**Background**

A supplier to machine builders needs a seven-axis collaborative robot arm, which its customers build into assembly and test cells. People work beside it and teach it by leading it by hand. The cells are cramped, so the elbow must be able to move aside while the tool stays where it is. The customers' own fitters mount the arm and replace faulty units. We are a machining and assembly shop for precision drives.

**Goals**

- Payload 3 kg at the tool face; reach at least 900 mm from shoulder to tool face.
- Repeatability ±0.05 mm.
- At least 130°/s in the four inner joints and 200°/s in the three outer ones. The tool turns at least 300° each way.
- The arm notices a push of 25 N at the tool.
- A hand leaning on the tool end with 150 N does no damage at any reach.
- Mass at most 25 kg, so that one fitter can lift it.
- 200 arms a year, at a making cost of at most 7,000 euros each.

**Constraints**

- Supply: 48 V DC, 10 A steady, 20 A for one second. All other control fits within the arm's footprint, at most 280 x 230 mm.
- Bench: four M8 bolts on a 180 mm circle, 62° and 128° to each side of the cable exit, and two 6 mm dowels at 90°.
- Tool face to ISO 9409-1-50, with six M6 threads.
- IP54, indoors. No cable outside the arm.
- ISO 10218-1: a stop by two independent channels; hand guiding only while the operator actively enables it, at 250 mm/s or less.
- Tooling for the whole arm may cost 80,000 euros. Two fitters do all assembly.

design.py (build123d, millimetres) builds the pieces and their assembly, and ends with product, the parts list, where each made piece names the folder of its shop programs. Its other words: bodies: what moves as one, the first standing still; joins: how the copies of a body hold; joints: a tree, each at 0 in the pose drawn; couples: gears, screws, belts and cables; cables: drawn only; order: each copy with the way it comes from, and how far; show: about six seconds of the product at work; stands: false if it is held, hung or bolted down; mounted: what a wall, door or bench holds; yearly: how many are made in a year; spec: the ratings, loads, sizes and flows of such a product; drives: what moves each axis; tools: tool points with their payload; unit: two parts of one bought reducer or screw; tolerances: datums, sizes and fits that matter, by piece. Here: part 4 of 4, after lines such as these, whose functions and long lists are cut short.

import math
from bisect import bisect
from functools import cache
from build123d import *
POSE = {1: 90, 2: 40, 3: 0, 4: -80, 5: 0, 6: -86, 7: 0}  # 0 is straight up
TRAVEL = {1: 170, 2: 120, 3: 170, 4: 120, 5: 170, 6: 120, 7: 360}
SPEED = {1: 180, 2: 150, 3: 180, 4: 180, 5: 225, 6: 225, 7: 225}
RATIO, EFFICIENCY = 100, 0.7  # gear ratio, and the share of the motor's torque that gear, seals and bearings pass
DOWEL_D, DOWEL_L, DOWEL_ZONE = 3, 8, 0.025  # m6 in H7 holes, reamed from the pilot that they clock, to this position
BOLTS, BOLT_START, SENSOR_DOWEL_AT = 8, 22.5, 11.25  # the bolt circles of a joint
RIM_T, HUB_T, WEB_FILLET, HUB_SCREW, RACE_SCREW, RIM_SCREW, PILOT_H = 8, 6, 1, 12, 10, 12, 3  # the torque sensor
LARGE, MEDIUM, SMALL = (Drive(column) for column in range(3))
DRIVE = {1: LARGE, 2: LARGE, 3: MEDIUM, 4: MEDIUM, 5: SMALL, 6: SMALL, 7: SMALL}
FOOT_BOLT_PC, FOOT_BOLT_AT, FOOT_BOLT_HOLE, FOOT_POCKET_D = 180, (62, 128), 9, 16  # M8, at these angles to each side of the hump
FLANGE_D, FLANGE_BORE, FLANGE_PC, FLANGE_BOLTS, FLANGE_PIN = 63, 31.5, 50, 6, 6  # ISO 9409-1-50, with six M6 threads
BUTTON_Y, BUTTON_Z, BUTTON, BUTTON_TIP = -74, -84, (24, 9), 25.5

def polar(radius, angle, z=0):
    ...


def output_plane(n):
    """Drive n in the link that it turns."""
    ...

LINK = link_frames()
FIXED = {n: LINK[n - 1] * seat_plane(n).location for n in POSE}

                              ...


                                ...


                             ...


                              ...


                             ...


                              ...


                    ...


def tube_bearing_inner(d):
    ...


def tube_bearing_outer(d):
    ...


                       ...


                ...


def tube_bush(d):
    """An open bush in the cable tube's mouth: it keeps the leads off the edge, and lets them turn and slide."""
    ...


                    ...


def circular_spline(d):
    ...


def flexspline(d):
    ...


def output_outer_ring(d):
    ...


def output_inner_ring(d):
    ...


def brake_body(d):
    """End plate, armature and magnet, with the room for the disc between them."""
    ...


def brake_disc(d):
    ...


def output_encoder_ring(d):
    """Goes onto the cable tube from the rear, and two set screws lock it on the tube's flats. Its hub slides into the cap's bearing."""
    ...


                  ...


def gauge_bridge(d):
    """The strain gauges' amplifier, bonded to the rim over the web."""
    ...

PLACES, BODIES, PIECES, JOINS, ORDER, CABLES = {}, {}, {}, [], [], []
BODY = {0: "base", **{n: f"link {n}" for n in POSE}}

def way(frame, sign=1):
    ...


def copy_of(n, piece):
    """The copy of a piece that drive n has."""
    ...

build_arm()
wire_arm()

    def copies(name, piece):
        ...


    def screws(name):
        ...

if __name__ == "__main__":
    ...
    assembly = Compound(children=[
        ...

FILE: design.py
        *copies("Small encoder cap", make_small_encoder_cap()),  # Small encoder cap
        *copies("Small read head", read_head(SMALL)),  # Small read head
        *copies("Small output encoder ring", output_encoder_ring(SMALL)),  # Small output encoder ring
        *copies("Small tube bearing outer ring", tube_bearing_outer(SMALL)),  # Small tube bearing outer ring
        *copies("Small tube bearing inner ring", tube_bearing_inner(SMALL)),  # Small tube bearing inner ring
        *copies("Small torque sensor", make_small_torque_sensor()),  # Small torque sensor
        *copies("Small gauge bridge", gauge_bridge(SMALL)),  # Small gauge bridge
        *copies("Small cable tube", make_small_cable_tube()),  # Small cable tube
        *copies("Small hub pin", hub_pin(SMALL)),  # Small hub pin
        *copies("Small drive board", make_small_drive_board()),  # Small drive board
        *copies("Small roll guide", make_small_roll_guide()),  # Small roll guide
        *copies("Small pitch guide", make_small_pitch_guide()),  # Small pitch guide
        *copies("Small sensor clip", sensor_clip(SMALL)),  # Small sensor clip
        *copies("Small tube bush", tube_bush(SMALL)),  # Small tube bush
        *copies("Small wave spring", wave_spring(SMALL)),  # Small wave spring
        *copies("Small brake", brake_body(SMALL)),  # Small brake
        *copies("Small brake disc", brake_disc(SMALL)),  # Small brake disc
        *copies("Small circular spline", circular_spline(SMALL)),  # Small circular spline
        *copies("Small flexspline", flexspline(SMALL)),  # Small flexspline
        *copies("Small output bearing outer ring", output_outer_ring(SMALL)),  # Small output bearing outer ring
        *copies("Small output bearing inner ring", output_inner_ring(SMALL)),  # Small output bearing inner ring
        *copies("Small housing O-ring", housing_o_ring(SMALL)),  # Small housing O-ring
        *screws("Countersunk screw M3x8"),  # Countersunk screw M3x8
        *screws("Set screw M2x2.5"),  # Set screw M2x2.5
        *screws("Cap screw M2.5x6"),  # Cap screw M2.5x6
        *screws("Cap screw M2.5x8"),  # Cap screw M2.5x8
        *screws("Cap screw M2.5x10"),  # Cap screw M2.5x10
        *screws("Cap screw M2.5x12"),  # Cap screw M2.5x12
        *screws("Cap screw M2.5x18"),  # Cap screw M2.5x18
        *screws("Cap screw M3x4"),  # Cap screw M3x4
        *screws("Cap screw M3x6"),  # Cap screw M3x6
        *screws("Cap screw M3x10"),  # Cap screw M3x10
        *screws("Cap screw M3x12"),  # Cap screw M3x12
        *screws("Cap screw M3x14"),  # Cap screw M3x14
        *screws("Cap screw M3x16"),  # Cap screw M3x16
        *screws("Cap screw M3x18"),  # Cap screw M3x18
        *screws("Cap screw M3x20"),  # Cap screw M3x20
        *screws("Cap screw M3x30"),  # Cap screw M3x30
        *screws("Cap screw M4x12"),  # Cap screw M4x12
        *screws("Cap screw M4x16"),  # Cap screw M4x16
        *screws("Cap screw M4x20"),  # Cap screw M4x20
        *screws("Cap screw M4x35"),  # Cap screw M4x35
        *screws("Cap screw M4x40"),  # Cap screw M4x40
        *screws("Cap screw M5x12"),  # Cap screw M5x12
        *screws("Button screw M3x6"),  # Button screw M3x6
        *screws("Button screw M3x8"),  # Button screw M3x8
        *screws("Tapping screw 2.9x9.5"),  # Tapping screw 2.9x9.5
    ])


def hinge(name, n, moves, **more):
    return {"name": name, "type": "hinge", "on": BODY[n - 1], "moves": moves, "at": list((FIXED[n] * Pos(0, 0, DRIVE[n].cup_z)).position), "axis": way(FIXED[n], 1 if n % 2 else -1), **more}


def dowel_tolerance(d, frame, way):
    """The dowel hole at a sensor's seat, from that seat and its pilot. The hole runs that way from the seat."""
    seat, pilot, hole = ([round(v, 3) for v in frame.from_local_coords(at)] for at in (
        polar(d.rim_pc / 2, -SENSOR_DOWEL_AT, d.output_z), (d.pilot_d / 2, 0, d.output_z + PILOT_H / 2), polar(d.rim_pc / 2, SENSOR_DOWEL_AT, d.output_z + way * DOWEL_L / 4)))
    return {"datums": [seat, pilot], "features": [{"at": hole, "d": DOWEL_D, "size": "H7", "position": DOWEL_ZONE}, {"at": pilot, "position": DOWEL_ZONE}]}


def move(seconds, *angles):
    return {"move": {f"axis {n}": angle - POSE[n] for n, angle in zip(POSE, angles)}, "seconds": seconds}


product = {
    "name": "Seven-axis collaborative arm, 3 kg",
    "yearly": 200,
    "pieces": PIECES,
    "bodies": BODIES,
    "joins": JOINS,
    "joints": [*(hinge(f"axis {n}", n, BODY[n], range=[-TRAVEL[n] - POSE[n], TRAVEL[n] - POSE[n]]) for n in POSE), *(hinge(f"rotor {n}", n, f"rotor {n}") for n in POSE)],
    "couples": [{"follows": f"rotor {n}", "drive": f"axis {n}", "ratio": -RATIO, "between": [copy_of(n, "wave generator"), copy_of(n, "flexspline")], "unit": True} for n in POSE],
    "drives": [{"joint": f"axis {n}", "by": [copy_of(n, "stator"), copy_of(n, "rotor")], "rated": DRIVE[n].rated, "peak": DRIVE[n].peak, "speed": SPEED[n], "brake": True} for n in POSE],
    "tools": [{"on": "Tool flange-1", "at": list(LINK[7].position), "payload_kg": 3}],
    # Rails
    #   48 V, 10 A rated and 20 A for a second: outside supply, power socket, red and black 1.3 mm2 wires, and a T12.5 A fuse in the connector panel, changed from outside
    #   earth: green and yellow lead from the power socket, pushed on a tab that has a screw of its own in the carrier plate
    #   the leads of the connector panel and of drive 1 have service loops, and are plugged in while the carrier plate lies beside the base
    #   48 V drives: through an ideal diode and two soft-starting switches in series, then red and black from board to board through the cable tubes of axes 1 to 6;
    #     above 54 V the chopper puts the 2.7 ohm resistor (white) across it, which takes 1080 W. Its thermal switch (white) and a timer of 0.22 s drop all relays
    #   48 V safe, 0.75 A: 1 A fuse, a contact of each of the four relays, violet trunk lead; it alone feeds the brakes and the gate drivers
    #   48 V logic, 0.4 A: 1 A fuse, violet trunk lead; it stays on in a stop
    #   48 V computer, 0.3 A: 2 A fuse, grey cable; and from it 24 V, 0.22 A, for the relays, the chopper and the monitor
    #   11 V, 5 mA, from the safe rail, and 5 V and 3.3 V, 0.2 A, from the logic rail: on each drive board, for gate drivers, encoders and torque sensor, and controller
    #   24 V, 0.5 A: on the tool board, from the logic rail through the slip ring of axis 7, for the tool socket (black cable) with its two outputs and two inputs
    # Drivers and inputs
    #   motors 1 and 2 (9 A, 18 A peak), 3 and 4 (8 A, 16 A peak) and 5 to 7 (4 A, 9 A peak): the bridge on the joint's drive board, with an amplified shunt in each leg,
    #     30 A plug, yellow, green and blue 0.8 mm2 leads
    #   brakes 1 to 7 (48 V, 0.1 A): the drive board's brake switch on the safe rail, two white leads
    #   motor and output encoders 1 to 7: the read head's grey lead to the drive board
    #   torque sensors 1 to 7: the gauge bridge's grey lead through the cable tube to the drive board, on axis 7 by the slip ring
    #   stop button, guard and reset button, outside: stop socket, yellow cable. Two channels each hold one force-guided stop relay, and either cuts the drives' rail and the safe rail.
    #     The computer's watchdog contact lies ahead of all coils and of the reset
    #   enabling buttons, two white leads each: each holds one enabling relay through the trunk lead, in series with the stop relays; keypad, grey lead: input of the tool board
    #   mode selector, orange lead, two channels. Auto: the guard counts. Manual, the only mode for hand guiding: the arm is live only while both buttons are held, at 250 mm/s.
    #     Release: the drives' rail stays dead, both buttons feed the safe rail, and the keypad beside them picks the brake that opens. The stop button counts in all three
    #   monitor on the power board: measures the rails behind both switches and the safe rail, reads key and guard, and reports over the joint bus
    #   power button with status lamp, blue lead, and the user's inputs and outputs, brown cable: on the computer
    #   joint bus, RS485: a pair of the trunk lead, from the computer through the power board and all drive boards to the tool board; Ethernet: green cable. There is no fan.
    "cables": CABLES,
    "order": ORDER,
    "show": [move(1.5, 50, 30, 0, 80, 0, 70, 0),
             move(0.7, 50, 42, 0, 86, 0, 52, 0),
             move(0.7, 50, 25, 0, 80, 0, 75, 0),
             move(1.4, -90, 35, 40, 85, -25, 70, 120),
             move(0.7, -90, 46, 35, 88, -30, 55, 180),
             move(1.8, *POSE.values())],
    "tolerances": {"Tool flange": dowel_tolerance(SMALL, output_plane(7), 1), **{f"{d.name} torque sensor": dowel_tolerance(d, Plane.XY, -1) for d in (LARGE, MEDIUM, SMALL)}},
    "stands": False,  # four M8 bolts and two dowels hold it on its bench
    "mounted": ["Base-1"],
    "spec": {"grams": 22000, "volts": 48, "ip": 54, "mates": [["Tool flange-1", f"PCD {FLANGE_PC}"], ["Base-1", f"PCD {FOOT_BOLT_PC}"]],
             "loads": [{"on": "Nose-1", "newtons": 150, "way": [0, 0, -1], "at": list((LINK[7] * Pos(0, BUTTON_Y, BUTTON_Z)).position)},  # a hand on the grip
                       *({"joint": f"axis {n}", "newton_metres": DRIVE[n].peak} for n in POSE)]},
}
